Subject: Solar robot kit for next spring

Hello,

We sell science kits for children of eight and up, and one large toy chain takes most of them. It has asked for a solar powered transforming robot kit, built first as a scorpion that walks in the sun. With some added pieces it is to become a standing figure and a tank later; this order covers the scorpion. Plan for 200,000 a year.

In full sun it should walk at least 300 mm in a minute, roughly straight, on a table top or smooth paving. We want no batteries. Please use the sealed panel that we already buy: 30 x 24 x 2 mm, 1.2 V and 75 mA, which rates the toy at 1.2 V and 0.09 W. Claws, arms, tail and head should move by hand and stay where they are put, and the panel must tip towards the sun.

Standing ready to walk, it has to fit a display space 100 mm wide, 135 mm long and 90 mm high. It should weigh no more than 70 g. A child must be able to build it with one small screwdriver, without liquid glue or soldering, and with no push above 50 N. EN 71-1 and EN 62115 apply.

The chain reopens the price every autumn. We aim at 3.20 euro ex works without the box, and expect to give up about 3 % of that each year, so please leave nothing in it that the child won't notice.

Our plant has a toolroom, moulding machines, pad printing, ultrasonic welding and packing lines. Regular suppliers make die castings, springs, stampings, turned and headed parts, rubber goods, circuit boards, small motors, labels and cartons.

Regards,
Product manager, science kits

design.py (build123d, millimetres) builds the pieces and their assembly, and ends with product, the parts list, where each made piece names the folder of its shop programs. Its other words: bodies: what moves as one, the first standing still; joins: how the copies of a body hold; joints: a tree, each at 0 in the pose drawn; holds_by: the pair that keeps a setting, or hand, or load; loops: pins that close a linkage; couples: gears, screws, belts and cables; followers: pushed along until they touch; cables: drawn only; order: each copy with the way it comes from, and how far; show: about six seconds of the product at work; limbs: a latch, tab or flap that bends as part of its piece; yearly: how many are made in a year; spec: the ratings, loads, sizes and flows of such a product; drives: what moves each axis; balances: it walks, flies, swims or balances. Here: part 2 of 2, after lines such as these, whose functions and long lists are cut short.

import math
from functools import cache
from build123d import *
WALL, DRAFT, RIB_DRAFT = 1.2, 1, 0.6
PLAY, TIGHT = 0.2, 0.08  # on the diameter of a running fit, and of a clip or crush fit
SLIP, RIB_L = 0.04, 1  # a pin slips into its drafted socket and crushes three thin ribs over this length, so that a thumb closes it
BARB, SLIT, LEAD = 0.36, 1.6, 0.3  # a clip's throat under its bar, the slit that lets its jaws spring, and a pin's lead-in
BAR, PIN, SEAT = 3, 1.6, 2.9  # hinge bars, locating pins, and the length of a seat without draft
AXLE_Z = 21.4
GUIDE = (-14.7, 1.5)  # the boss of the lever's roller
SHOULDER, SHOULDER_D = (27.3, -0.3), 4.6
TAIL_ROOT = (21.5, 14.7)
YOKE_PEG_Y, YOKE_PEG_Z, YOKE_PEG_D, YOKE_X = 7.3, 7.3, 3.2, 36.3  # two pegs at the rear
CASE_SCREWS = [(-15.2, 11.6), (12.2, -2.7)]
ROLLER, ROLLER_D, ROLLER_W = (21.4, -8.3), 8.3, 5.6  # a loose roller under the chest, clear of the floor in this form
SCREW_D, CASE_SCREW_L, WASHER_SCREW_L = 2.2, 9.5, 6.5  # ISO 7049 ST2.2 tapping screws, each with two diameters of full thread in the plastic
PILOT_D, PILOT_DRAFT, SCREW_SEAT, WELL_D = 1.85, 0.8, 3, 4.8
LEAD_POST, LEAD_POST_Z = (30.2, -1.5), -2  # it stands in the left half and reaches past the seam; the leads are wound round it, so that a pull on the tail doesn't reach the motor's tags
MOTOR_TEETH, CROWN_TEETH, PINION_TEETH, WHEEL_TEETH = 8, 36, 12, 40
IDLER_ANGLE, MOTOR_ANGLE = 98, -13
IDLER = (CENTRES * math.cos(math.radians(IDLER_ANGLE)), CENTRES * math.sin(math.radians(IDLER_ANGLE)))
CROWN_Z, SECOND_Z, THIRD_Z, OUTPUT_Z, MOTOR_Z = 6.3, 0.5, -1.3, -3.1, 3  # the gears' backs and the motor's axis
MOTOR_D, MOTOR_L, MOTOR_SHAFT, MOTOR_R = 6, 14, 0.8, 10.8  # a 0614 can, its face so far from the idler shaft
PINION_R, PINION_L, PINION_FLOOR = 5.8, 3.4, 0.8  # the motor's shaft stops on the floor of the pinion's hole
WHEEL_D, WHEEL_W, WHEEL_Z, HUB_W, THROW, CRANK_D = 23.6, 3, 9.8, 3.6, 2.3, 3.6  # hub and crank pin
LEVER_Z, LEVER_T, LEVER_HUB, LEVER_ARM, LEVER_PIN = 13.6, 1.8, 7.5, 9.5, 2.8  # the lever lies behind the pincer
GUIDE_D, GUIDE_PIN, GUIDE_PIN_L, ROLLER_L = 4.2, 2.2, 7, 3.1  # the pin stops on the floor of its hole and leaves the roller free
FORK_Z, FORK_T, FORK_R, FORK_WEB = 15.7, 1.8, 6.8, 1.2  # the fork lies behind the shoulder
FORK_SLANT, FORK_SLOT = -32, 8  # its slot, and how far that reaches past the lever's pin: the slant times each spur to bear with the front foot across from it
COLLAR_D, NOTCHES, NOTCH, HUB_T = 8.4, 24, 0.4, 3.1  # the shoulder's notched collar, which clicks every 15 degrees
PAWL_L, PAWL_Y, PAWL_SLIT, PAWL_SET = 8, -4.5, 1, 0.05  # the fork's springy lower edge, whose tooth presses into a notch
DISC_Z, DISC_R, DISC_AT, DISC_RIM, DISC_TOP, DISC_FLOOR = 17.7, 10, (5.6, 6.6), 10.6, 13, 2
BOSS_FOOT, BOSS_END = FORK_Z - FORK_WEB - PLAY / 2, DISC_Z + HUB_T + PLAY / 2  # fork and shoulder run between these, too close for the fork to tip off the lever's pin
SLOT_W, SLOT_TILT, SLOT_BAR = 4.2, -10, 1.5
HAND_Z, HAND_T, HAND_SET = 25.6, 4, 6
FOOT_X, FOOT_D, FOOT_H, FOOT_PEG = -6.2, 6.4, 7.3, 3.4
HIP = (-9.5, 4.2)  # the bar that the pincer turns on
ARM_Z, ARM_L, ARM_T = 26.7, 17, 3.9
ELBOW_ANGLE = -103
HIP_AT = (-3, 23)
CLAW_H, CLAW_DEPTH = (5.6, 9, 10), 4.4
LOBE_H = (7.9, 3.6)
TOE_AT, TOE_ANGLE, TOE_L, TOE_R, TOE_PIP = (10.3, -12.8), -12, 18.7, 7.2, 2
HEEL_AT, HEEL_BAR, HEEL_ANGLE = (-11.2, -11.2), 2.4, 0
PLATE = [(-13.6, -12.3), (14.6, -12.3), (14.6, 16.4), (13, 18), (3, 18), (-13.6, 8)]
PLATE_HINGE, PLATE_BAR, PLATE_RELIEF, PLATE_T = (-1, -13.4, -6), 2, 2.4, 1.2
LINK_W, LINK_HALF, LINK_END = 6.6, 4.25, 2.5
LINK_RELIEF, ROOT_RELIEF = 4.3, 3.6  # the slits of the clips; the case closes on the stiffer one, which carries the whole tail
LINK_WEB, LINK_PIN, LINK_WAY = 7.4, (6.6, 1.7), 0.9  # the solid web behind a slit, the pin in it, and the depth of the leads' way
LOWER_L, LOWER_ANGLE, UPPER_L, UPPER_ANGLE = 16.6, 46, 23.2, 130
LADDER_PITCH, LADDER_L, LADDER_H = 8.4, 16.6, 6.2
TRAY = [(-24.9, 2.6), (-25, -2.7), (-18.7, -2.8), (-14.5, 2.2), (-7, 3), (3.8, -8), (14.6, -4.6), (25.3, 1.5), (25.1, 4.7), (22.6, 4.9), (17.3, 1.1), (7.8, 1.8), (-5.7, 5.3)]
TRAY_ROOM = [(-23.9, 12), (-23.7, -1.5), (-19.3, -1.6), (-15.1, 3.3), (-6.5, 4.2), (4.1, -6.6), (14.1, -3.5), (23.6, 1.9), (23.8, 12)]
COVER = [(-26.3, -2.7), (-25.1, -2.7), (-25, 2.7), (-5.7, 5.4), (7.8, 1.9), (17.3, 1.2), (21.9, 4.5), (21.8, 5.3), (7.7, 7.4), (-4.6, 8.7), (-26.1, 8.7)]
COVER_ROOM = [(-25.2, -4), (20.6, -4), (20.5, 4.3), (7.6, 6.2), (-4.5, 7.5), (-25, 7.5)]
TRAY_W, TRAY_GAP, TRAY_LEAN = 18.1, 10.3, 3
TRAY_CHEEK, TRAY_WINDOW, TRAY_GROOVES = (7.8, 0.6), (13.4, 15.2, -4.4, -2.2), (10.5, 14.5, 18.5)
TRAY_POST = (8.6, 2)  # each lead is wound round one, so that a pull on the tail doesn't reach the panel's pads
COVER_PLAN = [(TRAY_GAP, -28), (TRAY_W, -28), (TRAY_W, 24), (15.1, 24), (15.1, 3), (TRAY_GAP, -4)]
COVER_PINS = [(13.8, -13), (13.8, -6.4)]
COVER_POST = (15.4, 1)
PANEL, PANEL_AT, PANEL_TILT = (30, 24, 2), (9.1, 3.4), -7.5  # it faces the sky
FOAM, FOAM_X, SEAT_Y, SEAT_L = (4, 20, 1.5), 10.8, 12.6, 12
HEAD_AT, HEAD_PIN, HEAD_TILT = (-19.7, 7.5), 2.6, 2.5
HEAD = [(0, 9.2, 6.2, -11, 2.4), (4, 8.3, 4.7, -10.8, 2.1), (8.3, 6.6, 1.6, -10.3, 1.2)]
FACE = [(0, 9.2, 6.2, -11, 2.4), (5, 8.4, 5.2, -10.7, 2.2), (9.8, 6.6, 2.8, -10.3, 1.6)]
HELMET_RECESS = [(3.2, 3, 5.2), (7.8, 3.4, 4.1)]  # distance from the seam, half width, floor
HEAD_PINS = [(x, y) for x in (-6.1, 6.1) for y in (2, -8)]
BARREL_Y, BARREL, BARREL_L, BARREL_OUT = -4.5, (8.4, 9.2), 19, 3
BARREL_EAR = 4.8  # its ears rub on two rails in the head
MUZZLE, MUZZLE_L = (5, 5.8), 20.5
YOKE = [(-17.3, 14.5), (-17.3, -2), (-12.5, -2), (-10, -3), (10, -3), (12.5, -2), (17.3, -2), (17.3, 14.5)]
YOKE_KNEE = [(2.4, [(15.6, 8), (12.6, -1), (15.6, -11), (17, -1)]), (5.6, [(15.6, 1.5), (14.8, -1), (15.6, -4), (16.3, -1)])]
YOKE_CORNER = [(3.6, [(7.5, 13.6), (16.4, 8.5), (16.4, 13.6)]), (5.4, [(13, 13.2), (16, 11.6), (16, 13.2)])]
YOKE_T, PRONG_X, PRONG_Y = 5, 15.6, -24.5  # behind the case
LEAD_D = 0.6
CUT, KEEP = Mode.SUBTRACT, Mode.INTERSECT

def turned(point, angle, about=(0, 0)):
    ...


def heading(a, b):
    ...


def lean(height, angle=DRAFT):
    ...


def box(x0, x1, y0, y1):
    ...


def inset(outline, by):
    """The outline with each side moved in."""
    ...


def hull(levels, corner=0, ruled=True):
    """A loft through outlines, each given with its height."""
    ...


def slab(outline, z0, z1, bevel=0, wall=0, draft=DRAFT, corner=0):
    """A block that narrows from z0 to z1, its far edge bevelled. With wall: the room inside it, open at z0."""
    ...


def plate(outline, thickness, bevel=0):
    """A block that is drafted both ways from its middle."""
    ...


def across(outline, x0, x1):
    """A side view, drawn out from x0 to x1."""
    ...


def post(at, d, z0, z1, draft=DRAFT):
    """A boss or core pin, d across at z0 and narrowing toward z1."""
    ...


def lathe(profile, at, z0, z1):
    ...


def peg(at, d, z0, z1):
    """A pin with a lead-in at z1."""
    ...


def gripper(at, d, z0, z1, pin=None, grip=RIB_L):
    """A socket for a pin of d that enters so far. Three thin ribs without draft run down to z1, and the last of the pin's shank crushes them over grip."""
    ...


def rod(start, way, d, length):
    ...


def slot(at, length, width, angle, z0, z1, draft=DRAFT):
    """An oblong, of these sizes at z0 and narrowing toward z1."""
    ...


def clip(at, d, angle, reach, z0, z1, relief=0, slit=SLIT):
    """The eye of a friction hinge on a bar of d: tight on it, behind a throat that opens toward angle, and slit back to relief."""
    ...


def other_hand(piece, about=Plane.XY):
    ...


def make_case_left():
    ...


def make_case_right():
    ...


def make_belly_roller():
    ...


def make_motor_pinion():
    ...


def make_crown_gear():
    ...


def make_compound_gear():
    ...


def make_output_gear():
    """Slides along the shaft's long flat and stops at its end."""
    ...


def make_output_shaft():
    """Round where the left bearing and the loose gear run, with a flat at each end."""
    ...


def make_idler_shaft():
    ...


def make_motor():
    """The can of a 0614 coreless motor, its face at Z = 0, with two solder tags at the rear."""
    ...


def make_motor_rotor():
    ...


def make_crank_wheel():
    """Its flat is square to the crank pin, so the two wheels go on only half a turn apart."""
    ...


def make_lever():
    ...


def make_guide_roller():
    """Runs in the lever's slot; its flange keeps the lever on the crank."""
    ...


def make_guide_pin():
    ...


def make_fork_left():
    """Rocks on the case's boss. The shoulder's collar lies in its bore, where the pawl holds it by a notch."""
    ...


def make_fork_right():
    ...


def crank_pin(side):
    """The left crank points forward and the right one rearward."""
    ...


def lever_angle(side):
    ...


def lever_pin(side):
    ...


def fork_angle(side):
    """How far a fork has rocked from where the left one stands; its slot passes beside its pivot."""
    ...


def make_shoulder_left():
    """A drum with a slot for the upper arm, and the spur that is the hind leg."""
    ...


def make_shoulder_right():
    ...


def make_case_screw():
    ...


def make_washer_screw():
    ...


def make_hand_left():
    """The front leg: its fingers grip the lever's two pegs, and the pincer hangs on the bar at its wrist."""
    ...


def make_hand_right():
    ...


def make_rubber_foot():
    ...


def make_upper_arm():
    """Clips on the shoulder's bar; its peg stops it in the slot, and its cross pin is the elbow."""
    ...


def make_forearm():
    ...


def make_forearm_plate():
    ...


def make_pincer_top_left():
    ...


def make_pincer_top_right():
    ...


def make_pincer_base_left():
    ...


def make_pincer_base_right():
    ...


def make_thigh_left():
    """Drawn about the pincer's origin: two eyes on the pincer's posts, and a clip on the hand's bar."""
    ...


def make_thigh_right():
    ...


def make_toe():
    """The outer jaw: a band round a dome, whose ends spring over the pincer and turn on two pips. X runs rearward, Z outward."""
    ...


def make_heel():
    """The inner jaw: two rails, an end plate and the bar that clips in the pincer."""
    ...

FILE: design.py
@cache
def make_side_plate_left():
    """The tank's skirt, folded under the pincer. Z = 0 is its hinge's axis."""
    x, y, z = PLATE_HINGE
    with BuildPart() as skirt:
        add(slab(PLATE, PLATE_T / 2, -PLATE_T / 2, 0.3))
        add([slab(box(x - 5.2, x + 5.2, y - 1.1, y + 4.2), 1, -1, 0.3), slab(box(13.3, 14.5, -8.5, 15), 0, -z - CLAW_DEPTH - 0.05)])
        add(slab(box(x - 2.7, x + 2.7, y - 2, y + 2.6), -2, 2, draft=0), mode=CUT)
        add(rod((x - 3, y, 0), (1, 0, 0), PLATE_BAR, 6))
        slots = [((2, -4.6), 22), ((7.6, 2.6), 9), ((7.4, 9.8), 9), ((-7.6, -1.8), 10), ((-6.8, 4.8), 9)]
        add([slot(at, length, 3.2, 24, -1, 1) for at, length in slots], mode=CUT)
        add(slot((0.2, 9), 13, 4.2, 90, -1, -0.35), mode=CUT)
    return skirt.part


def make_side_plate_right():
    return other_hand(make_side_plate_left(), Plane.YZ)


# ---- Tail
@cache
def link_half(upper, pins):
    """Half of a tail link, with a clip at each end; the leads run along its -Y side."""
    length, first = (UPPER_L, LINK_RELIEF) if upper else (LOWER_L, ROOT_RELIEF)
    half, bosses = LINK_W / 2, [(x, LINK_PIN[1]) for x in (LINK_PIN[0], length - LINK_PIN[0])]
    with BuildPart() as link:
        add(slab(box(-LINK_END, length + LINK_END, -half, half), 0, LINK_HALF, 0.35, corner=0.6))
        add(slab(box(2, length - 2, 1.15 - half, -0.5), -1, LINK_WAY), mode=CUT)
        add([slab(box(x - 3.2, x + 3.2, -half - 1, half + 1 if upper else half - 1.1), -1, LINK_WAY, 0.3) for x in (-0.3, length + 0.3)], mode=CUT)
        add([clip((x, 0), BAR, angle, 3, -1, LINK_HALF + 1, relief) for x, angle, relief in ((0, 180, first), (length, 0, LINK_RELIEF))], mode=CUT)
        if upper:
            add(slot((length / 2, 0), length - 2 * LINK_WEB, 2.3, 0, LINK_HALF, -1), mode=CUT)
            add(slab(box(LINK_WEB + 1.2, length - LINK_WEB - 1.2, 1.1 - half, half - 1.1), -1, LINK_HALF - 1.1), mode=CUT)
        else:
            add(slot((length / 2 - 0.4, -0.9), 2.8, 2, 0, LINK_HALF, 0), mode=CUT)
        if pins:
            add([peg(at, 1.4, 0, -2.2) for at in bosses])
        else:
            add([gripper(at, 1.4, 0, 2.5, 2.2) for at in bosses], mode=CUT)
    return link.part


def make_lower_link_left():
    return link_half(upper=False, pins=True)


def make_lower_link_right():
    return other_hand(link_half(upper=False, pins=False))


def make_upper_link_left():
    return link_half(upper=True, pins=True)


def make_upper_link_right():
    return other_hand(link_half(upper=True, pins=False))


def make_ladder():
    gap, front = LINK_HALF + PLAY, (LADDER_PITCH - LADDER_L) / 2 - 0.3
    with BuildPart() as ladder:
        add([plate(box(side * gap, side * (gap + 1.3), front, front + LADDER_L), LADDER_H) for side in (-1, 1)])
        fillet([e for e in ladder.edges().filter_by(Axis.X) if abs(e.center().Z) > 1], 0.9)
        add([rod((-gap - 0.5, y, 0), (1, 0, 0), BAR, 2 * gap + 1) for y in (0, LADDER_PITCH)])
    return ladder.part


def on_panel(x=0, z=0):
    """The panel's underside, in the tray."""
    return Pos(x, *PANEL_AT) * Rot(PANEL_TILT, 0, 0) * Pos(0, 0, z)


def make_tray():
    gap, (pivot_y, pivot_z) = LINK_HALF + PLAY, HEAD_AT
    flanks = lambda wall: slab(box(wall - TRAY_W - 0.4, TRAY_W + 0.4 - wall, -30, 30), 13, -9, draft=TRAY_LEAN)
    between = lambda wall: slab(box(-TRAY_GAP - wall, TRAY_GAP + wall, -30, -7 + wall), 13, -9, draft=-RIB_DRAFT)
    with BuildPart() as room:
        add(across(TRAY_ROOM, -20, 20))
        add(flanks(WALL), mode=KEEP)
        add(between(WALL + 0.3), mode=CUT)
        add([slab(box(side * TRAY_GAP, side * 20, y - 1.9, y + 1.9), -4, 13) for side in (-1, 1) for y in (pivot_y - 1.2, *[y for _, y in COVER_PINS])], mode=CUT)
    with BuildPart() as tray:
        add(across(TRAY, -20, 20))
        add(flanks(0).fuse(flanks(-TRAY_CHEEK[1]) & slab(box(-20, 20, TRAY_CHEEK[0], 30), 13, -9)), mode=KEEP)
        add(between(0), mode=CUT)
        add(room.part, mode=CUT)
        # Seats for the foam and cheeks for the bar stand on the floor, up to the foam's underside
        with BuildPart(mode=Mode.ADD):
            add([slot((side * FOAM_X, SEAT_Y), SEAT_L + 2 * WALL, 5.6, 90, -9, 6) for side in (-1, 1)])
            add([slab(box(side * (FOAM_X + 0.6), side * (FOAM_X + 2), -5.6, 7), -9, 6, draft=RIB_DRAFT) for side in (-1, 1)])
            add([post((side * TRAY_POST[0], TRAY_POST[1]), BAR, -9, 6, RIB_DRAFT) for side in (-1, 1)])
            add([slab(box(side * (gap - 0.3), side * (gap + 1.5), -5.6, 18.5), -9, 6, draft=RIB_DRAFT) for side in (-1, 1)])
            add(across(inset(TRAY[4:8] + [(25.3, 8), (-7, 8)], 0.5), -20, 20), mode=KEEP)
            split(bisect_by=Plane(on_panel(z=-FOAM[2])), keep=Keep.BOTTOM)
        with BuildPart(mode=CUT):
            add([slot((side * FOAM_X, SEAT_Y), SEAT_L, 3.2, 90, -9, 6) for side in (-1, 1)])
            split(bisect_by=Plane(on_panel(z=-FOAM[2] - WALL)), keep=Keep.BOTTOM)
        add(slab(box(-gap - 0.12, gap + 0.12, -5, 18), -9, 6, draft=RIB_DRAFT), mode=CUT)
        add(rod((-gap - 0.6, 0, 0), (1, 0, 0), BAR, 2 * gap + 1.2))
        # Posts for the covers, and saddles for the head
        for side in (-1, 1):
            inner, outer = side * (TRAY_GAP + 0.25), side * (TRAY_W - WALL - 0.4)
            add([slab(box(inner, outer, y - 1.7, y + 1.7), 3.4, pivot_z) for _, y in COVER_PINS])
            add(slab(box(inner, side * (TRAY_GAP + 3.4), pivot_y - 2.5, pivot_y + 2.5), -1.8, pivot_z))
            add([gripper((side * x, y), PIN, pivot_z, pivot_z - 3.3, 3, 1.5) for x, y in COVER_PINS], mode=CUT)
            add(slab(box(side * TRAY_WINDOW[0], side * TRAY_WINDOW[1], *TRAY_WINDOW[2:]), -5, 3.3), mode=CUT)
            add([slab(box(side * (TRAY_W - 0.1), side * 20, y - 0.6, y + 0.6), -9, 0.6, draft=RIB_DRAFT) for y in TRAY_GROOVES], mode=CUT)
        add(rod((-15, pivot_y, pivot_z), (1, 0, 0), HEAD_PIN - TIGHT, 30), mode=CUT)
    return tray.part


@cache
def make_tray_cover_left():
    y, z = HEAD_AT
    with BuildPart() as cover:
        add(across(COVER, 9, 20))
        add(slab(COVER_PLAN, -3, 10, draft=RIB_DRAFT), mode=KEEP)
        crown = [e for e in cover.edges() if e.bounding_box().min.Z > 5.2 and e.center().Z > 6 and (e.center().X > TRAY_W - 0.5 or e.center().Y < -26)]
        chamfer(crown + [e for e in cover.edges() if e.center().X > TRAY_W - 0.5 and e.center().Y < -26 and e.length > 8], 0.6)
        with BuildPart(mode=CUT):
            add(across(COVER_ROOM, 9, 20))
            add(slab(box(8, TRAY_W - WALL + 0.1, -30, 30), -5, 10, draft=RIB_DRAFT), mode=KEEP)
        with BuildSketch(Plane.YZ.offset(TRAY_GAP + 0.1)):
            with Locations((y, z + 1.4)):
                Circle(2.6)
            split(bisect_by=Plane.XZ.offset(-z - 1), keep=Keep.BOTTOM)
        extrude(amount=4.6)
        add(rod((9, y, z), (1, 0, 0), HEAD_PIN - TIGHT, TRAY_GAP - 9 + 3.6), mode=CUT)
        add([peg(at, PIN, z + 0.5, z - 3) for at in COVER_PINS])
        add(post(COVER_POST, 2.7, 7.4, 12.4, 4))
    return cover.part


def make_tray_cover_right():
    return other_hand(make_tray_cover_left(), Plane.YZ)


def make_foam_strip():
    with BuildPart() as foam:
        Box(*FOAM, align=(Align.CENTER, Align.CENTER, Align.MIN))
    return foam.part


def make_solar_panel():
    """Resin-sealed cells on a board, with two solder pads beneath."""
    with BuildPart() as panel:
        Box(*PANEL, align=(Align.CENTER, Align.CENTER, Align.MIN))
        chamfer(panel.edges().group_by(Axis.Z)[-1], 0.5)
        with Locations((0, 0, PANEL[2])), GridLocations(1, 2.4, 1, 9):
            Box(PANEL[0] - 4, 0.25, 0.2, mode=CUT)
        add([slab(box(x - 0.8, x + 0.8, -1, 1), 0, -0.3, draft=0) for x in (-1.6, 1.6)])
    return panel.part


def helmet(sections, wall=0):
    """A head half from the seam toward +Z, or with wall the room in it."""
    levels = []
    for k, (z, half, top, bottom, cut) in enumerate(sections):
        outline = [(half, top - cut), (half - cut, top), (cut - half, top), (-half, top - cut), (-half, bottom + cut), (cut - half, bottom), (half - cut, bottom), (half, bottom + cut)]
        levels.append((z - wall * (0.1, 0.3, 1)[k], inset(outline, wall * (1, 1.05, 0.75)[k])))
    return hull(levels, 0 if wall else 0.7, ruled=False)


def head_half(sections):
    with BuildPart() as room:
        add(helmet(sections, WALL))
        add([post(at, 3.3, -1, 12, -RIB_DRAFT) for at in HEAD_PINS], mode=CUT)
        rails = [box(side * (BARREL_EAR - TIGHT / 2), side * 10, BARREL_Y - 0.5, BARREL_Y + 0.5) for side in (-1, 1)]
        add([hull([(-1, rail), (12, [(x, y + math.copysign(lean(13, RIB_DRAFT), y - BARREL_Y)) for x, y in rail])]) for rail in rails], mode=CUT)
    with BuildPart() as half:
        add([Plane((0, 0, 0), z_dir=(side, 0, 0)) * lathe([(0, 0), (5.6, 0), (5.6, 1.2), (3.4, 3), (0, 3)], (0, 0), TRAY_GAP - PLAY - 3, TRAY_GAP) for side in (-1, 1)])
        split(bisect_by=Plane.XY)
        add(helmet(sections))
        add(room.part, mode=CUT)
    return half.part


def barrel_outline(size, grow=0):
    return box(-size[0] / 2 - grow, size[0] / 2 + grow, -size[1] / 2 - grow, size[1] / 2 + grow)


def make_head():
    """The white half, with the barrel's window and the pivots."""
    with BuildPart() as head:
        add(head_half(HEAD))
        add(Pos(0, BARREL_Y) * slab(barrel_outline(BARREL, PLAY / 2), 0, HEAD[-1][0] + 1, draft=0), mode=CUT)
        add([Plane((0, 0, 0), z_dir=(side, 0, 0)) * peg((0, 0), HEAD_PIN, TRAY_GAP - 1.2, TRAY_GAP + 3.2) for side in (-1, 1)])
        add([peg(at, 1.4, 0.5, -2.2) for at in HEAD_PINS])
    return head.part


def make_face_half():
    """The blue half: the humanoid's face under a brow, with a recess in its helmet."""
    depth, notch = FACE[-1][0], HEAD_PIN / 2 + PLAY
    with BuildPart() as face:
        add(head_half(FACE))
        add([slab([(-6.2, 2.2), (-6.2, -1.6), (0, -3), (6.2, -1.6), (6.2, 2.2)], depth - 0.5, depth + 1.2, 0.6), slab([(-3, -4.4), (-2, -9.4), (2, -9.4), (3, -4.4)], depth - 0.5, depth + 0.8, 0.5)])
        add(slab(box(-2.4, 2.4, -0.6, 1.6), depth + 1.3, depth + 0.5, draft=10), mode=CUT)
        add([slab(box(side * (TRAY_GAP - 1.4), side * (TRAY_GAP + 1), -notch, notch), -1, notch, 0.5) for side in (-1, 1)], mode=CUT)
        add(hull([(z, box(-half, half, floor, 8)) for z, half, floor in HELMET_RECESS]), mode=CUT)
        add([gripper(at, 1.4, 0, 2.8, 2.2) for at in HEAD_PINS], mode=CUT)
    return face.part


def make_outer_barrel():
    """Z runs from its rear to its mouth, whose lip stops the inner barrel."""
    with BuildPart() as barrel:
        add([slab(barrel_outline(BARREL), 0, BARREL_L, 0.3, draft=RIB_DRAFT, corner=0.8), slab(box(-BARREL_EAR, BARREL_EAR, -2, 2), 0, WALL, draft=0)])
        add([slab(barrel_outline(MUZZLE, 0.55), 0, BARREL_L - WALL, draft=RIB_DRAFT), slab(barrel_outline(MUZZLE, 0.05), 0, BARREL_L, draft=0)], mode=CUT)
        add([rod((0, side * (MUZZLE[1] / 2 + 0.3 - TIGHT / 2 + 0.45), 0), (0, 0, 1), 0.9, BARREL_L - 1) for side in (-1, 1)])  # ribs that grip the inner barrel's flange
    return barrel.part


def make_inner_barrel():
    with BuildPart() as barrel:
        add([slab(barrel_outline(MUZZLE), 0, MUZZLE_L, 0.3, draft=RIB_DRAFT, corner=0.6), slab(barrel_outline(MUZZLE, 0.3), 0, 1, draft=0)])
        add([peg((0, 1.1), 3, MUZZLE_L - 0.5, MUZZLE_L + 1.3), slab(box(-0.5, 0.5, -2.3, 0), MUZZLE_L - 0.5, MUZZLE_L + 0.6)])
        add([slab(barrel_outline(MUZZLE, -WALL), 0, MUZZLE_L - WALL, draft=RIB_DRAFT), post((0, 1.1), 1, MUZZLE_L - 2, MUZZLE_L + 2, 0)], mode=CUT)
    return barrel.part


def make_yoke():
    """The humanoid's foot, hung on the case's rear pegs. Z runs rearward."""
    holes = [(x, 0) for x in (-YOKE_PEG_Z, 0, YOKE_PEG_Z)]
    with BuildPart() as room:
        add(slab(YOKE, 0, YOKE_T - 1, 0.8, WALL))
        add([post(at, 5.6, -2, YOKE_T, -DRAFT) for at in holes[::2]], mode=CUT)
    with BuildPart() as yoke:
        add([slab(YOKE, 0, YOKE_T - 1, 0.8), slab(box(-4.6, 4.6, -2.6, 13.4), YOKE_T - 1.6, YOKE_T, 0.6)])
        for side in (-1, 1):
            add(slab([(side * x, y) for x, y in [(PRONG_X - 1.5, PRONG_Y), (PRONG_X + 1.5, PRONG_Y), (PRONG_X + 1.6, -1), (PRONG_X - 3.4, -1), (PRONG_X - 1.5, -15)]], 0, 2.6, 0.4))
            add(slab(box(side * (PRONG_X - 0.6), side * (PRONG_X + 0.6), PRONG_Y + 1, 13), 2, YOKE_T))
            add([hull([(z, [(side * x, y) for x, y in outline]) for z, outline in facets]) for facets in (YOKE_KNEE, YOKE_CORNER)])
        add(room.part, mode=CUT)
        add([hole for at in holes for hole in (gripper(at, YOKE_PEG_D, 0, LEAD + 1.5, grip=1.5), post(at, YOKE_PEG_D + SLIP, LEAD + 1.5, YOKE_T + 1, -DRAFT))], mode=CUT)
        add([slot((side * 5.6, 14.5), 5, 1, 90, YOKE_T, -1) for side in (-1, 1)], mode=CUT)
        add([slab(box(side * 1, side * 3.2, 4, 11), YOKE_T, 2) for side in (-1, 1)] + [slot((side * 8.8, 8), 5, 1.2, 90, YOKE_T, 2) for side in (-1, 1)], mode=CUT)
    return yoke.part


# ---- Places. SIDE carries the side views: X rearward, Y up, Z to the left, about the output shaft
SIDE = Pos(0, 0, AXLE_Z) * Plane.YZ.location
UPRIGHT = Plane.YZ.location.inverse()
OVER = Rot(180, 0, 0)
LADDER_FRONT = turned((LOWER_L, 0), LOWER_ANGLE, TAIL_ROOT)
LADDER_REAR = (LADDER_FRONT[0] + LADDER_PITCH, LADDER_FRONT[1])
TRAY_BAR = turned((UPPER_L, 0), UPPER_ANGLE, LADDER_REAR)


def at_side(point, z=0, angle=0):
    return SIDE * Pos(*point, z) * Rot(0, 0, angle)


def facing(side):
    return Rot(0, 0, 0) if side > 0 else OVER


def meshed(angle, teeth, mate, toward):
    """How a gear of mate teeth stands, to mesh with one that stands at angle and has it in the direction toward."""
    return toward + 180 - (180 - (toward - angle) * teeth) / mate


THIRD_ANGLE = meshed(0, WHEEL_TEETH, PINION_TEETH, IDLER_ANGLE)
SECOND_ANGLE = meshed(THIRD_ANGLE, WHEEL_TEETH, PINION_TEETH, IDLER_ANGLE + 180)
CROWN_ANGLE = meshed(SECOND_ANGLE, WHEEL_TEETH, PINION_TEETH, IDLER_ANGLE)
ROTOR_ANGLE = ((MOTOR_ANGLE - CROWN_ANGLE) * CROWN_TEETH + 180) / MOTOR_TEETH
MOTOR_AXIS = at_side(IDLER, MOTOR_Z, MOTOR_ANGLE) * Rot(0, 90, 0)
LOWER_LINK, UPPER_LINK = at_side(TAIL_ROOT, 0, LOWER_ANGLE), at_side(LADDER_REAR, 0, UPPER_ANGLE)
LADDER_PLACE, TRAY_PLACE = at_side(LADDER_FRONT) * UPRIGHT, at_side(TRAY_BAR) * UPRIGHT
HEAD_PLACE = TRAY_PLACE * Pos(0, *HEAD_AT) * Rot(90 + HEAD_TILT, 0, 0)
BARREL_PLACE = HEAD_PLACE * Pos(0, BARREL_Y, HEAD[-1][0] + BARREL_OUT - BARREL_L)
MUZZLE_OUT = BARREL_L - WALL - 1


def hand_place(side):
    return at_side(crank_pin(side), side * HAND_Z, lever_angle(side) + HAND_SET)


def pincer_place(side):
    return hand_place(side) * Pos(*HIP) * UPRIGHT * Pos(-side * HIP_AT[0], -HIP_AT[1])


def toe_place(side):
    return pincer_place(side) * Pos(side * TOE_AT[0], TOE_AT[1], (LOBE_H[0] - LOBE_H[1]) / 2) * Rot(0, 0, side * TOE_ANGLE) * Plane.YZ.location * facing(side)


def heel_place(side):
    return pincer_place(side) * Pos(side * HEEL_AT[0], HEEL_AT[1]) * Rot(0, 0, side * HEEL_ANGLE) * Rot(0, 90 - 90 * side, 0)


def shoulder_place(side):
    return at_side(SHOULDER, side * DISC_Z, fork_angle(side))


def arm_place(side):
    return shoulder_place(side) * Pos(*turned((SLOT_BAR, 0), SLOT_TILT, DISC_AT), side * (ARM_Z - DISC_Z)) * Rot(0, 0, SLOT_TILT) * Rot(side * 90, 0, 0)


def elbow_place(side):
    return arm_place(side) * Pos(-ARM_L, 0) * Rot(-side * 90, 0, 0) * Rot(0, 0, ELBOW_ANGLE - SLOT_TILT) * facing(side)


SIDES = (1, -1)

if __name__ == "__main__":
    compound, wheel, lever, guide_roller, guide_pin = make_compound_gear(), make_crank_wheel(), make_lever(), make_guide_roller(), make_guide_pin()
    case_screw, washer_screw, foot, foam = make_case_screw(), make_washer_screw(), make_rubber_foot(), make_foam_strip()
    upper_arm, forearm, forearm_plate, toe, heel = make_upper_arm(), make_forearm(), make_forearm_plate(), make_toe(), make_heel()
    assembly = Compound(children=[
        SIDE * make_case_right(),  # Case right-1
        SIDE * make_case_left(),  # Case left-1
        *[at_side(at, SCREW_SEAT) * case_screw for at in CASE_SCREWS],  # Case screw
        at_side(ROLLER, -ROLLER_W / 2) * make_belly_roller(),  # Belly roller-1
        MOTOR_AXIS * Pos(0, 0, MOTOR_R) * make_motor(),  # Motor-1
        MOTOR_AXIS * Pos(0, 0, MOTOR_R) * make_motor_rotor(),  # Motor rotor-1
        MOTOR_AXIS * Pos(0, 0, PINION_R) * Rot(0, 0, ROTOR_ANGLE) * make_motor_pinion(),  # Motor pinion-1
        at_side(IDLER) * make_idler_shaft(),  # Idler shaft-1
        at_side(IDLER, CROWN_Z, CROWN_ANGLE) * OVER * make_crown_gear(),  # Crown gear-1
        at_side((0, 0), SECOND_Z, SECOND_ANGLE) * OVER * compound,  # Compound gear-1
        at_side(IDLER, THIRD_Z, THIRD_ANGLE) * OVER * compound,  # Compound gear-2
        at_side((0, 0), OUTPUT_Z) * OVER * make_output_gear(),  # Output gear-1
        SIDE * Rot(0, 0, 180) * make_output_shaft(),  # Output shaft-1
        *[at_side((0, 0), s * WHEEL_Z, heading((0, 0), crank_pin(s))) * facing(s) * wheel for s in SIDES],  # Crank wheel
        *[at_side(crank_pin(s), s * LEVER_Z, lever_angle(s)) * facing(s) * lever for s in SIDES],  # Lever
        *[at_side(GUIDE, s * (LEVER_Z + ROLLER_L - PLAY / 2)) * facing(-s) * guide_roller for s in SIDES],  # Guide roller
        *[at_side(GUIDE, s * (LEVER_Z + ROLLER_L)) * facing(s) * guide_pin for s in SIDES],  # Guide pin
        at_side(SHOULDER, FORK_Z, fork_angle(1)) * make_fork_left(),  # Fork left-1
        at_side(SHOULDER, -FORK_Z, fork_angle(-1)) * make_fork_right(),  # Fork right-1
        shoulder_place(1) * make_shoulder_left(),  # Shoulder left-1
        shoulder_place(-1) * make_shoulder_right(),  # Shoulder right-1
        *[at_side(SHOULDER, s * BOSS_END) * facing(s) * washer_screw for s in SIDES],  # Washer screw
        *[arm_place(s) * upper_arm for s in SIDES],  # Upper arm
        *[elbow_place(s) * forearm for s in SIDES],  # Forearm
        *[elbow_place(s) * OVER * forearm_plate for s in SIDES],  # Forearm plate
        hand_place(1) * make_hand_left(),  # Hand left-1
        hand_place(-1) * make_hand_right(),  # Hand right-1
        *[hand_place(s) * Pos(FOOT_X, -AXLE_Z) * UPRIGHT * foot for s in SIDES],  # Rubber foot
        pincer_place(1) * make_thigh_left(),  # Thigh left-1
        pincer_place(-1) * make_thigh_right(),  # Thigh right-1
        pincer_place(1) * make_pincer_base_left(),  # Pincer base left-1
        pincer_place(-1) * make_pincer_base_right(),  # Pincer base right-1
        pincer_place(1) * make_pincer_top_left(),  # Pincer top left-1
        pincer_place(-1) * make_pincer_top_right(),  # Pincer top right-1
        pincer_place(1) * Pos(0, 0, PLATE_HINGE[2]) * make_side_plate_left(),  # Side plate left-1
        pincer_place(-1) * Pos(0, 0, PLATE_HINGE[2]) * make_side_plate_right(),  # Side plate right-1
        *[toe_place(s) * toe for s in SIDES],  # Toe
        *[heel_place(s) * heel for s in SIDES],  # Heel
        LOWER_LINK * make_lower_link_left(),  # Lower link left-1
        LOWER_LINK * make_lower_link_right(),  # Lower link right-1
        LADDER_PLACE * make_ladder(),  # Ladder-1
        UPPER_LINK * make_upper_link_left(),  # Upper link left-1
        UPPER_LINK * make_upper_link_right(),  # Upper link right-1
        TRAY_PLACE * make_tray(),  # Tray-1
        TRAY_PLACE * make_tray_cover_left(),  # Tray cover left-1
        TRAY_PLACE * make_tray_cover_right(),  # Tray cover right-1
        *[TRAY_PLACE * on_panel(s * FOAM_X, -FOAM[2]) * foam for s in SIDES],  # Foam strip
        TRAY_PLACE * on_panel() * make_solar_panel(),  # Solar panel-1
        HEAD_PLACE * make_head(),  # Head-1
        HEAD_PLACE * Rot(0, 180, 0) * make_face_half(),  # Face half-1
        BARREL_PLACE * make_outer_barrel(),  # Outer barrel-1
        BARREL_PLACE * Pos(0, 0, MUZZLE_OUT) * make_inner_barrel(),  # Inner barrel-1
        Pos(0, YOKE_X, AXLE_Z + YOKE_PEG_Y) * Rot(90, 180, 0) * make_yoke(),  # Yoke-1
    ])

BLUE, WHITE = "#1747d1 plastic", "#eeeeea plastic"
pair = lambda *names: [f"{name} {hand}" for name in names for hand in ("left", "right")]
made = lambda names, material, finish: {name: {"folder": name.lower().replace(" ", "_"), "material": material, "finish": finish} for name in names}
MOTOR = "coreless DC motor 6 x 14, 1.2 V 30 mA 12000 rpm"

PIECES = {
    **made(pair("Case", "Fork", "Pincer top", "Pincer base", "Side plate", "Lower link", "Upper link")
           + ["Crank wheel", "Guide pin", "Upper arm", "Ladder", "Tray", "Face half", "Outer barrel", "Inner barrel"], "ABS", BLUE),
    **made(pair("Shoulder", "Hand", "Thigh", "Tray cover") + ["Belly roller", "Lever", "Guide roller", "Forearm", "Forearm plate", "Toe", "Heel", "Head", "Yoke"], "ABS", WHITE),
    **made(["Motor pinion", "Crown gear", "Compound gear", "Output gear"], "acetal (POM)", "white plastic"),
    **made(["Output shaft", "Idler shaft"], "cold-heading steel C10C", "nickel"),
    **made(["Rubber foot"], "TPE", BLUE),
    **made(["Foam strip"], "foam", "white foam"),
    "Case screw": {"bought": "TAPPING 2.2x9.5"},
    "Washer screw": {"bought": "washer-head tapping screw 2.2 x 6.5", "material": "steel", "finish": "nickel", "grams": 0.4,
                     "threads": [{"male": True, "d": SCREW_D, "pitch": -0.8, "from": [0, 0, 0], "to": [0, 0, -WASHER_SCREW_L]}]},
    "Motor": {"bought": MOTOR, "material": "steel", "finish": "nickel", "grams": 1.75},
    "Motor rotor": {"bought": MOTOR, "material": "steel", "finish": "nickel", "grams": 0.05},
    "Solar panel": {"bought": "solar panel 30 x 24 x 2, 1.2 V 75 mA", "material": "FR4", "finish": "#14162a plastic", "grams": 2.4},
}

X_AXIS = [1, 0, 0]
HANDS = {1: ("left", 1), -1: ("right", 2)}
point = lambda place, *at: [round(v, 3) for v in (place * Pos(*at) if at else place).position]
way = lambda place, *along: [round(v, 5) for v in (place * Pos(*along)).position - place.position]
halves = lambda name: [f"{n}-1" for n in pair(name)]


def hinge(name, on, moves, place, axis=X_AXIS, **more):
    return {"name": name, "type": "hinge", "on": on, "moves": moves, "at": point(place), "axis": axis, **more}


def side_of(s):
    """Bodies, joins, joints, loops and steps of assembly on one side."""
    hand, n = HANDS[s]
    own, shared, out = lambda name: f"{name} {hand}-1", lambda name: f"{name}-{n}", [s, 0, 0]
    named = lambda name: f"{name} {hand}"
    pincer, arm = pincer_place(s), arm_place(s)
    up, down, ahead = way(pincer, 0, 0, 1), way(pincer, 0, 0, -1), way(pincer, 0, -1, 0)
    outward = way(pincer, 0, 0, s)
    bodies = {named("leg"): [shared("Lever"), own("Hand"), shared("Rubber foot")], named("fork"): [own("Fork")], named("shoulder"): [own("Shoulder")],
              named("upper arm"): [shared("Upper arm")], named("forearm"): [shared("Forearm"), shared("Forearm plate")],
              named("pincer"): [own("Thigh"), own("Pincer base"), own("Pincer top")],
              named("toe"): [shared("Toe")], named("heel"): [shared("Heel")], named("side plate"): [own("Side plate")]}
    # The hand's fingers are open clips that are pushed on from the side, and the foam is self-adhesive tape
    joins = [[shared("Crank wheel"), "Output shaft-1", "press"], [shared("Guide pin"), own("Case"), "press"],
             [own("Hand"), shared("Lever"), "press"], [shared("Rubber foot"), own("Hand"), "press"], [shared("Forearm"), shared("Forearm plate"), "press"],
             [own("Pincer base"), own("Thigh"), "press"], [own("Pincer top"), own("Pincer base"), "press"], [own("Tray cover"), "Tray-1", "press"],
             [shared("Foam strip"), "Tray-1", "glue"], [shared("Foam strip"), "Solar panel-1", "glue"], ["Yoke-1", own("Case"), "press"],
             [shared("Upper arm"), own("Shoulder"), "snap"], [own("Thigh"), own("Hand"), "snap"], [own("Side plate"), own("Pincer base"), "snap"],
             *[[shared(jaw), own(shell), "snap"] for jaw in ("Toe", "Heel") for shell in ("Pincer base", "Pincer top")],
             ["Tray-1", own("Upper link"), "snap"], [own("Upper link"), "Ladder-1", "snap"], ["Ladder-1", own("Lower link"), "snap"]]
    # The right shoulder stands at the front of its swing; one click back, it leaves arm and pincer the room that the left ones have
    room = {} if s > 0 else {"after": {named("shoulder"): 360 / NOTCHES}}
    posed = lambda name, on, moves, place, axis, *grip, **more: hinge(named(name), named(on), named(moves), place, axis, range=RANGES.get(name) or RANGES[named(name)], holds_by=list(grip), **more)
    joints = [hinge(named("lever"), "crankshaft", named("leg"), at_side(crank_pin(s), s * LEVER_Z)),
              hinge(named("fork"), "case", named("fork"), at_side(SHOULDER, s * FORK_Z)),
              hinge(named("shoulder"), named("fork"), named("shoulder"), shoulder_place(s), holds_by=[own("Shoulder"), own("Fork")], after={named("arm"): 90}),
              posed("arm", "shoulder", "upper arm", arm, way(arm, 0, 0, -1), shared("Upper arm"), own("Shoulder"), **room),
              posed("elbow", "upper arm", "forearm", elbow_place(s), X_AXIS, shared("Forearm"), shared("Upper arm"), after={named("arm"): 90}),
              posed("hip", "leg", "pincer", hand_place(s) * Pos(*HIP), outward, own("Thigh"), own("Hand"), **room),
              posed("toe", "pincer", "toe", toe_place(s), outward, shared("Toe"), own("Pincer top")),
              posed("heel", "pincer", "heel", heel_place(s), outward, shared("Heel"), own("Pincer top")),
              posed("side plate", "pincer", "side plate", pincer * Pos(s * PLATE_HINGE[0], *PLATE_HINGE[1:]), [-1, 0, 0], own("Side plate"), own("Pincer base"), lifted=True)]
    slotted = lambda body, other, at, z, angle: {"type": "slot", "between": [named(body), other], "at": point(at_side(at, s * z)), "axis": X_AXIS, "along": [0, *turned((1, 0), angle)]}
    loops = [slotted("leg", "case", GUIDE, LEVER_Z + LEVER_T / 2, lever_angle(s)), slotted("fork", named("leg"), lever_pin(s), FORK_Z + FORK_T / 2, fork_angle(s) + FORK_SLANT)]
    # The pawl is the fork's lower edge; its tooth rides over the shoulder's notches
    pawl = {"name": named("pawl"), "of": own("Fork"), "box": [[-PAWL_L, -FORK_R - 1, min(0, s * FORK_T)], [2, NOTCH + 0.1 - COLLAR_D / 2, max(0, s * FORK_T)]],
            "at": point(at_side(SHOULDER, s * FORK_Z, fork_angle(s)), -PAWL_L, PAWL_Y - 1.1, s * FORK_T / 2), "axis": [-1, 0, 0], "range": [0, 3.5]}
    follower = {"joint": named("pawl"), "between": [named("pawl"), own("Shoulder")], "toward": -1}
    put = lambda copy, come, travel=12: {"put": [copy], "from": come, "travel": travel}
    steps = [put(shared("Lever"), out), put(shared("Guide roller"), out), put(shared("Guide pin"), out),
             {"group": named("arm"), "steps": [{"put": [shared("Forearm plate")]}, put(shared("Upper arm"), out), put(shared("Forearm"), out)]},
             {"group": named("shoulder"), "steps": [{"put": [own("Shoulder")]}, put("@" + named("arm"), way(arm, -1, 0, 0), 20)]},
             put(own("Fork"), out), put("@" + named("shoulder"), out), put(shared("Washer screw"), out, 20),
             {"group": named("hand"), "steps": [{"put": [own("Hand")]}, put(shared("Rubber foot"), down)]},
             put("@" + named("hand"), out),
             {"group": named("pincer"), "steps": [{"put": [own("Pincer base")]}, put(own("Thigh"), up), put(own("Pincer top"), up), put(shared("Toe"), ahead),
                                                  put(shared("Heel"), [-s, 0, 0]), put(own("Side plate"), down)]},
             put("@" + named("pincer"), ahead, 15)]
    return {"bodies": bodies, "joins": joins, "joints": joints, "loops": loops, "limbs": [pawl], "followers": [follower], "steps": steps}


FIRST = {"tail root": {"tail knee": -110, "ladder": 40}, "ladder": {"tail knee": -100, "tail root": 35}, "tray": {"tail knee": -90},
         "tail knee": {"shoulder right": 360 / NOTCHES}}
# Each range runs from stop to stop; a shoulder clicks all round. Only the scorpion is built: the pieces that the kit's humanoid and tank add are left out
RANGES = {"arm": [0, 141], "elbow": [-206.5, 32.5], "hip left": [-24, 100], "hip right": [-14.5, 96], "toe": [-31, 125], "heel": [-175, 30.5], "side plate": [0, 182],
          "tail root": [-9, 95], "ladder": [-55, 112], "tail knee": [-145, 6], "tray": [-32, 96.5], "head": [-189, 16.6]}
LEFT, RIGHT = side_of(1), side_of(-1)
both = lambda key: LEFT[key] + RIGHT[key]
tail = lambda name, on, moves, place, *grip: hinge(name, on, moves, place, range=RANGES[name], holds_by=list(grip), **({"after": FIRST[name]} if name in FIRST else {}))
put = lambda copy, come=(-1, 0, 0), travel=20: {"put": [copy], "from": come, "travel": travel}
FORWARD, BACKWARD, PANEL_UP = way(HEAD_PLACE, 0, 0, 1), way(HEAD_PLACE, 0, 0, -1), way(on_panel(), 0, 0, 1)
STAGE = WHEEL_TEETH / PINION_TEETH
STALL = 0.005  # N m at the crank: the motor's 0.05 mN m on the panel's full current, through four stages at 60 %
either = lambda name, value: dict.fromkeys(pair(name), value)


def lead(s, colour):
    """From a pad under the panel to a post in the tray, in a slack loop to the tray's bar, round each bar of the tail and through both links,
    in a second loop to the post in the left case half, and to a tag of the motor."""
    x, wrap, at = s * 0.45, BAR / 2 + LEAD_D * 0.7, lambda body, place, p, along: [body, point(place, *p), way(place, *along)]
    in_tray = lambda p, along: at("tray", TRAY_PLACE, (s * p[0], *p[1:]), (s * along[0], *along[1:]))
    through = [at("tray", TRAY_PLACE * on_panel(), (s * 1.6, 0, -0.6), (s, -0.2, 0)), in_tray((5.2, 7.4, 2.8), (1, -0.8, 0)), in_tray((7, 5, 1.2), (0.5, -0.7, -1))]
    through += [in_tray((*turned((0, wrap), -90 * k, TRAY_POST), 0.25 * k), (*turned((1, 0), -90 * k), 0.08)) for k in range(7)]
    through += [in_tray((6.7, 2, 2.6), (0, 1, 0.5)), in_tray((5, 4.2, 3.2), (-1, 0.7, 0)), in_tray((3.8, 8, 1.6), (0, 1, 0)), in_tray((2.1, 10, 1.5), (-1, 0, 0)),
                in_tray((0.45, 8, 1.8), (0, -1, 0.2)), in_tray((0.45, 5.2, 2.6), (0, -1, 0)), in_tray((0.45, 2.7, 0.7), (0, -0.3, -1)),
                at("upper link", UPPER_LINK, (UPPER_L - 3.4, -1.3, x), (-1, 0, 0)), at("upper link", UPPER_LINK, (3.6, -1.3, x), (-1, 0, 0)),
                at("ladder", at_side(LADDER_REAR), (2.4, -0.2, x), (-0.1, -1, 0)), at("ladder", at_side(LADDER_REAR), (-0.8, -2.9, x), (-1, 0, 0)),
                at("lower link", LOWER_LINK, (LOWER_L - 3.6, -1.3, x), (-1, 0, 0)), at("lower link", LOWER_LINK, (3.8, -1.3, x), (-1, 0, 0)),
                at("case", at_side(TAIL_ROOT), (2.6, -3, x), (0.5, -1, 0)), at("case", SIDE, (26.3 + x, 8.6 + x, 5), (0.3, -0.3, 1)),
                at("case", SIDE, (27.6 + x, 5.6 + x, 8.2), (0.4, -1, 0)), at("case", SIDE, (28.6 + x, 2.4 + x, 5.8), (0.3, -0.7, -1))]
    through += [at("case", at_side(LEAD_POST, 0.6 * s * LEAD_D + 4.2 - 0.4 * k, 90 - 90 * k), (wrap, 0, 0), (0, -1, -0.13)) for k in range(8)]
    through += [at("case", MOTOR_AXIS, (0.7, s * 1.2, MOTOR_R + MOTOR_L + 0.8), (0, 0, -1))]
    return {"d": LEAD_D, "finish": colour + " plastic", "through": through}


product = {
    "name": "Solar robot kit, scorpion form",
    "yearly": 200000,
    "pieces": PIECES,
    "bodies": {"case": halves("Case"), "crankshaft": ["Output shaft-1", "Output gear-1", "Crank wheel-1", "Crank wheel-2"], "rotor": ["Motor rotor-1", "Motor pinion-1"],
               "crown": ["Crown gear-1"], "second gear": ["Compound gear-1"], "third gear": ["Compound gear-2"], "belly roller": ["Belly roller-1"],
               **LEFT["bodies"], **RIGHT["bodies"], "lower link": halves("Lower link"), "ladder": ["Ladder-1"], "upper link": halves("Upper link"),
               "tray": ["Tray-1", *halves("Tray cover"), "Foam strip-1", "Foam strip-2", "Solar panel-1"], "head": ["Head-1", "Face half-1"],
               "outer barrel": ["Outer barrel-1"], "inner barrel": ["Inner barrel-1"]},
    "joins": [[*halves("Case"), "press"], ["Motor pinion-1", "Motor rotor-1", "press"], ["Output gear-1", "Output shaft-1", "press"],
              [*halves("Lower link"), "press"], [*halves("Upper link"), "press"], ["Head-1", "Face half-1", "press"], ["Motor-1", "Case left-1", "snap"], *both("joins")],
    "joints": [hinge("crank", "case", "crankshaft", SIDE), hinge("third gear", "case", "third gear", at_side(IDLER, THIRD_Z)),
               hinge("second gear", "case", "second gear", at_side((0, 0), SECOND_Z)), hinge("crown", "case", "crown", at_side(IDLER, CROWN_Z)),
               hinge("rotor", "case", "rotor", MOTOR_AXIS * Pos(0, 0, MOTOR_R), way(MOTOR_AXIS, 0, 0, 1)), hinge("belly roller", "case", "belly roller", at_side(ROLLER)),
               *both("joints"),
               tail("tail root", "case", "lower link", LOWER_LINK, "Lower link left-1", "Case left-1"),
               tail("ladder", "lower link", "ladder", LADDER_PLACE, "Ladder-1", "Lower link left-1"),
               tail("tail knee", "ladder", "upper link", UPPER_LINK, "Upper link left-1", "Ladder-1"),
               tail("tray", "upper link", "tray", TRAY_PLACE, "Tray-1", "Upper link left-1"),
               tail("head", "tray", "head", HEAD_PLACE, "Head-1", "Tray-1"),
               # The outer barrel rubs on the face half's rails, and on the head's once it is half out
               {"name": "outer barrel", "type": "slide", "on": "head", "moves": "outer barrel", "at": point(BARREL_PLACE), "axis": FORWARD,
                "range": [-0.8, 13.6], "holds_by": ["Outer barrel-1", "Face half-1"]},
               {"name": "inner barrel", "type": "slide", "on": "outer barrel", "moves": "inner barrel", "at": point(BARREL_PLACE), "axis": FORWARD,
                "range": [-17.6, 0], "holds_by": ["Inner barrel-1", "Outer barrel-1"]}],
    "loops": both("loops"),
    "limbs": both("limbs"),
    "followers": both("followers"),
    "couples": [{"follows": "third gear", "drive": "crank", "ratio": -STAGE, "between": ["Compound gear-2", "Output gear-1"]},
                {"follows": "second gear", "drive": "third gear", "ratio": -STAGE, "between": ["Compound gear-1", "Compound gear-2"]},
                {"follows": "crown", "drive": "second gear", "ratio": -STAGE, "between": ["Crown gear-1", "Compound gear-1"]},
                {"follows": "rotor", "drive": "crown", "ratio": -CROWN_TEETH / MOTOR_TEETH, "between": ["Motor pinion-1", "Crown gear-1"]}],
    "drives": [{"joint": "crank", "by": ["Motor-1", "Motor rotor-1"], "rated": 0.0015, "peak": STALL, "speed": 432}],
    "balances": True,  # it walks on diagonal pairs, a rubber foot and the spur across from it
    # One rail: the panel, 1.2 V and 75 mA in full sun. Its red and blue leads feed the motor (30 mA) directly; there is no driver, sensor or switch, and shade stops it.
    "cables": [lead(1, "red"), lead(-1, "blue")],
    # Panel and motor come wired together. The motor is dropped through the tray's slot before the panel is stuck down, the links close round the leads,
    # and the left case half is brought to the finished tail, so that the leads are wound on its post while it lies open.
    "order": [{"group": "motor", "steps": [{"put": ["Motor-1", "Motor rotor-1"]}, put("Motor pinion-1", way(MOTOR_AXIS, 0, 0, -1), 6)]},
              {"group": "head", "steps": [{"put": ["Head-1"]}, put("Outer barrel-1", BACKWARD, 25), put("Inner barrel-1", BACKWARD, 42), put("Face half-1", BACKWARD)]},
              {"group": "tray", "steps": [{"put": ["Tray-1"]}, {"put": ["Foam strip-1", "Foam strip-2"], "from": PANEL_UP, "travel": 12}, put("Solar panel-1", PANEL_UP),
                                          put("@head", [0, 0, 1]), {"put": halves("Tray cover"), "from": [0, 0, 1], "travel": 16}]},
              {"group": "upper link", "steps": [{"put": ["Upper link left-1"]}, put("Upper link right-1")]},
              {"group": "lower link", "steps": [{"put": ["Lower link left-1"]}, put("Lower link right-1")]},
              {"put": ["@tray"]}, put("@upper link", way(UPPER_LINK, -1, 0, 0)), put("Ladder-1", way(UPPER_LINK, -1, 0, 0)), put("@lower link", way(LOWER_LINK, -1, 0, 0)),
              put("Case left-1", X_AXIS), put("Idler shaft-1"), put("Output shaft-1", travel=30), put("Crown gear-1"), put("@motor"),
              put("Compound gear-1"), put("Compound gear-2"), put("Output gear-1"), put("Belly roller-1"), put("Case right-1", travel=30),
              {"put": ["Case screw-1", "Case screw-2"], "from": X_AXIS, "travel": 20}, put("Crank wheel-1", X_AXIS, 12), put("Crank wheel-2", travel=12),
              put("Yoke-1", [0, 1, 0]), *both("steps")],
    # The shoulders set the gait. On their marks, as drawn, it walks forward 8 mm a turn on about 1.2 mN m; with both spurs one click back, 2 mm; with one, it curves.
    "show": [{"move": {"crank": 1080}, "seconds": 2.5, "steady": True},
             {"move": {**either("hip", 22), **either("toe", 50), **either("heel", -45), **either("arm", 25), **either("shoulder", 15),
                       "tail root": 16, "ladder": 8, "tail knee": -12, "tray": -6, "head": -20, "outer barrel": 10}, "seconds": 1.4},
             {"move": {**either("toe", -20), **either("heel", 20), **either("elbow", 20)}, "seconds": 0.7},
             {"move": {**either("hip", 0), **either("toe", 0), **either("heel", 0), **either("arm", 0), **either("elbow", 0), **either("shoulder", 0),
                       "tail root": 0, "ladder": 0, "tail knee": 0, "tray": 0, "head": 0, "outer barrel": 0}, "seconds": 1}],
    "spec": {"size": [94, 114, 82], "grams": 59, "volts": 1.2, "watts": 0.09, "loads": [{"joint": "crank", "newton_metres": STALL}]},
}
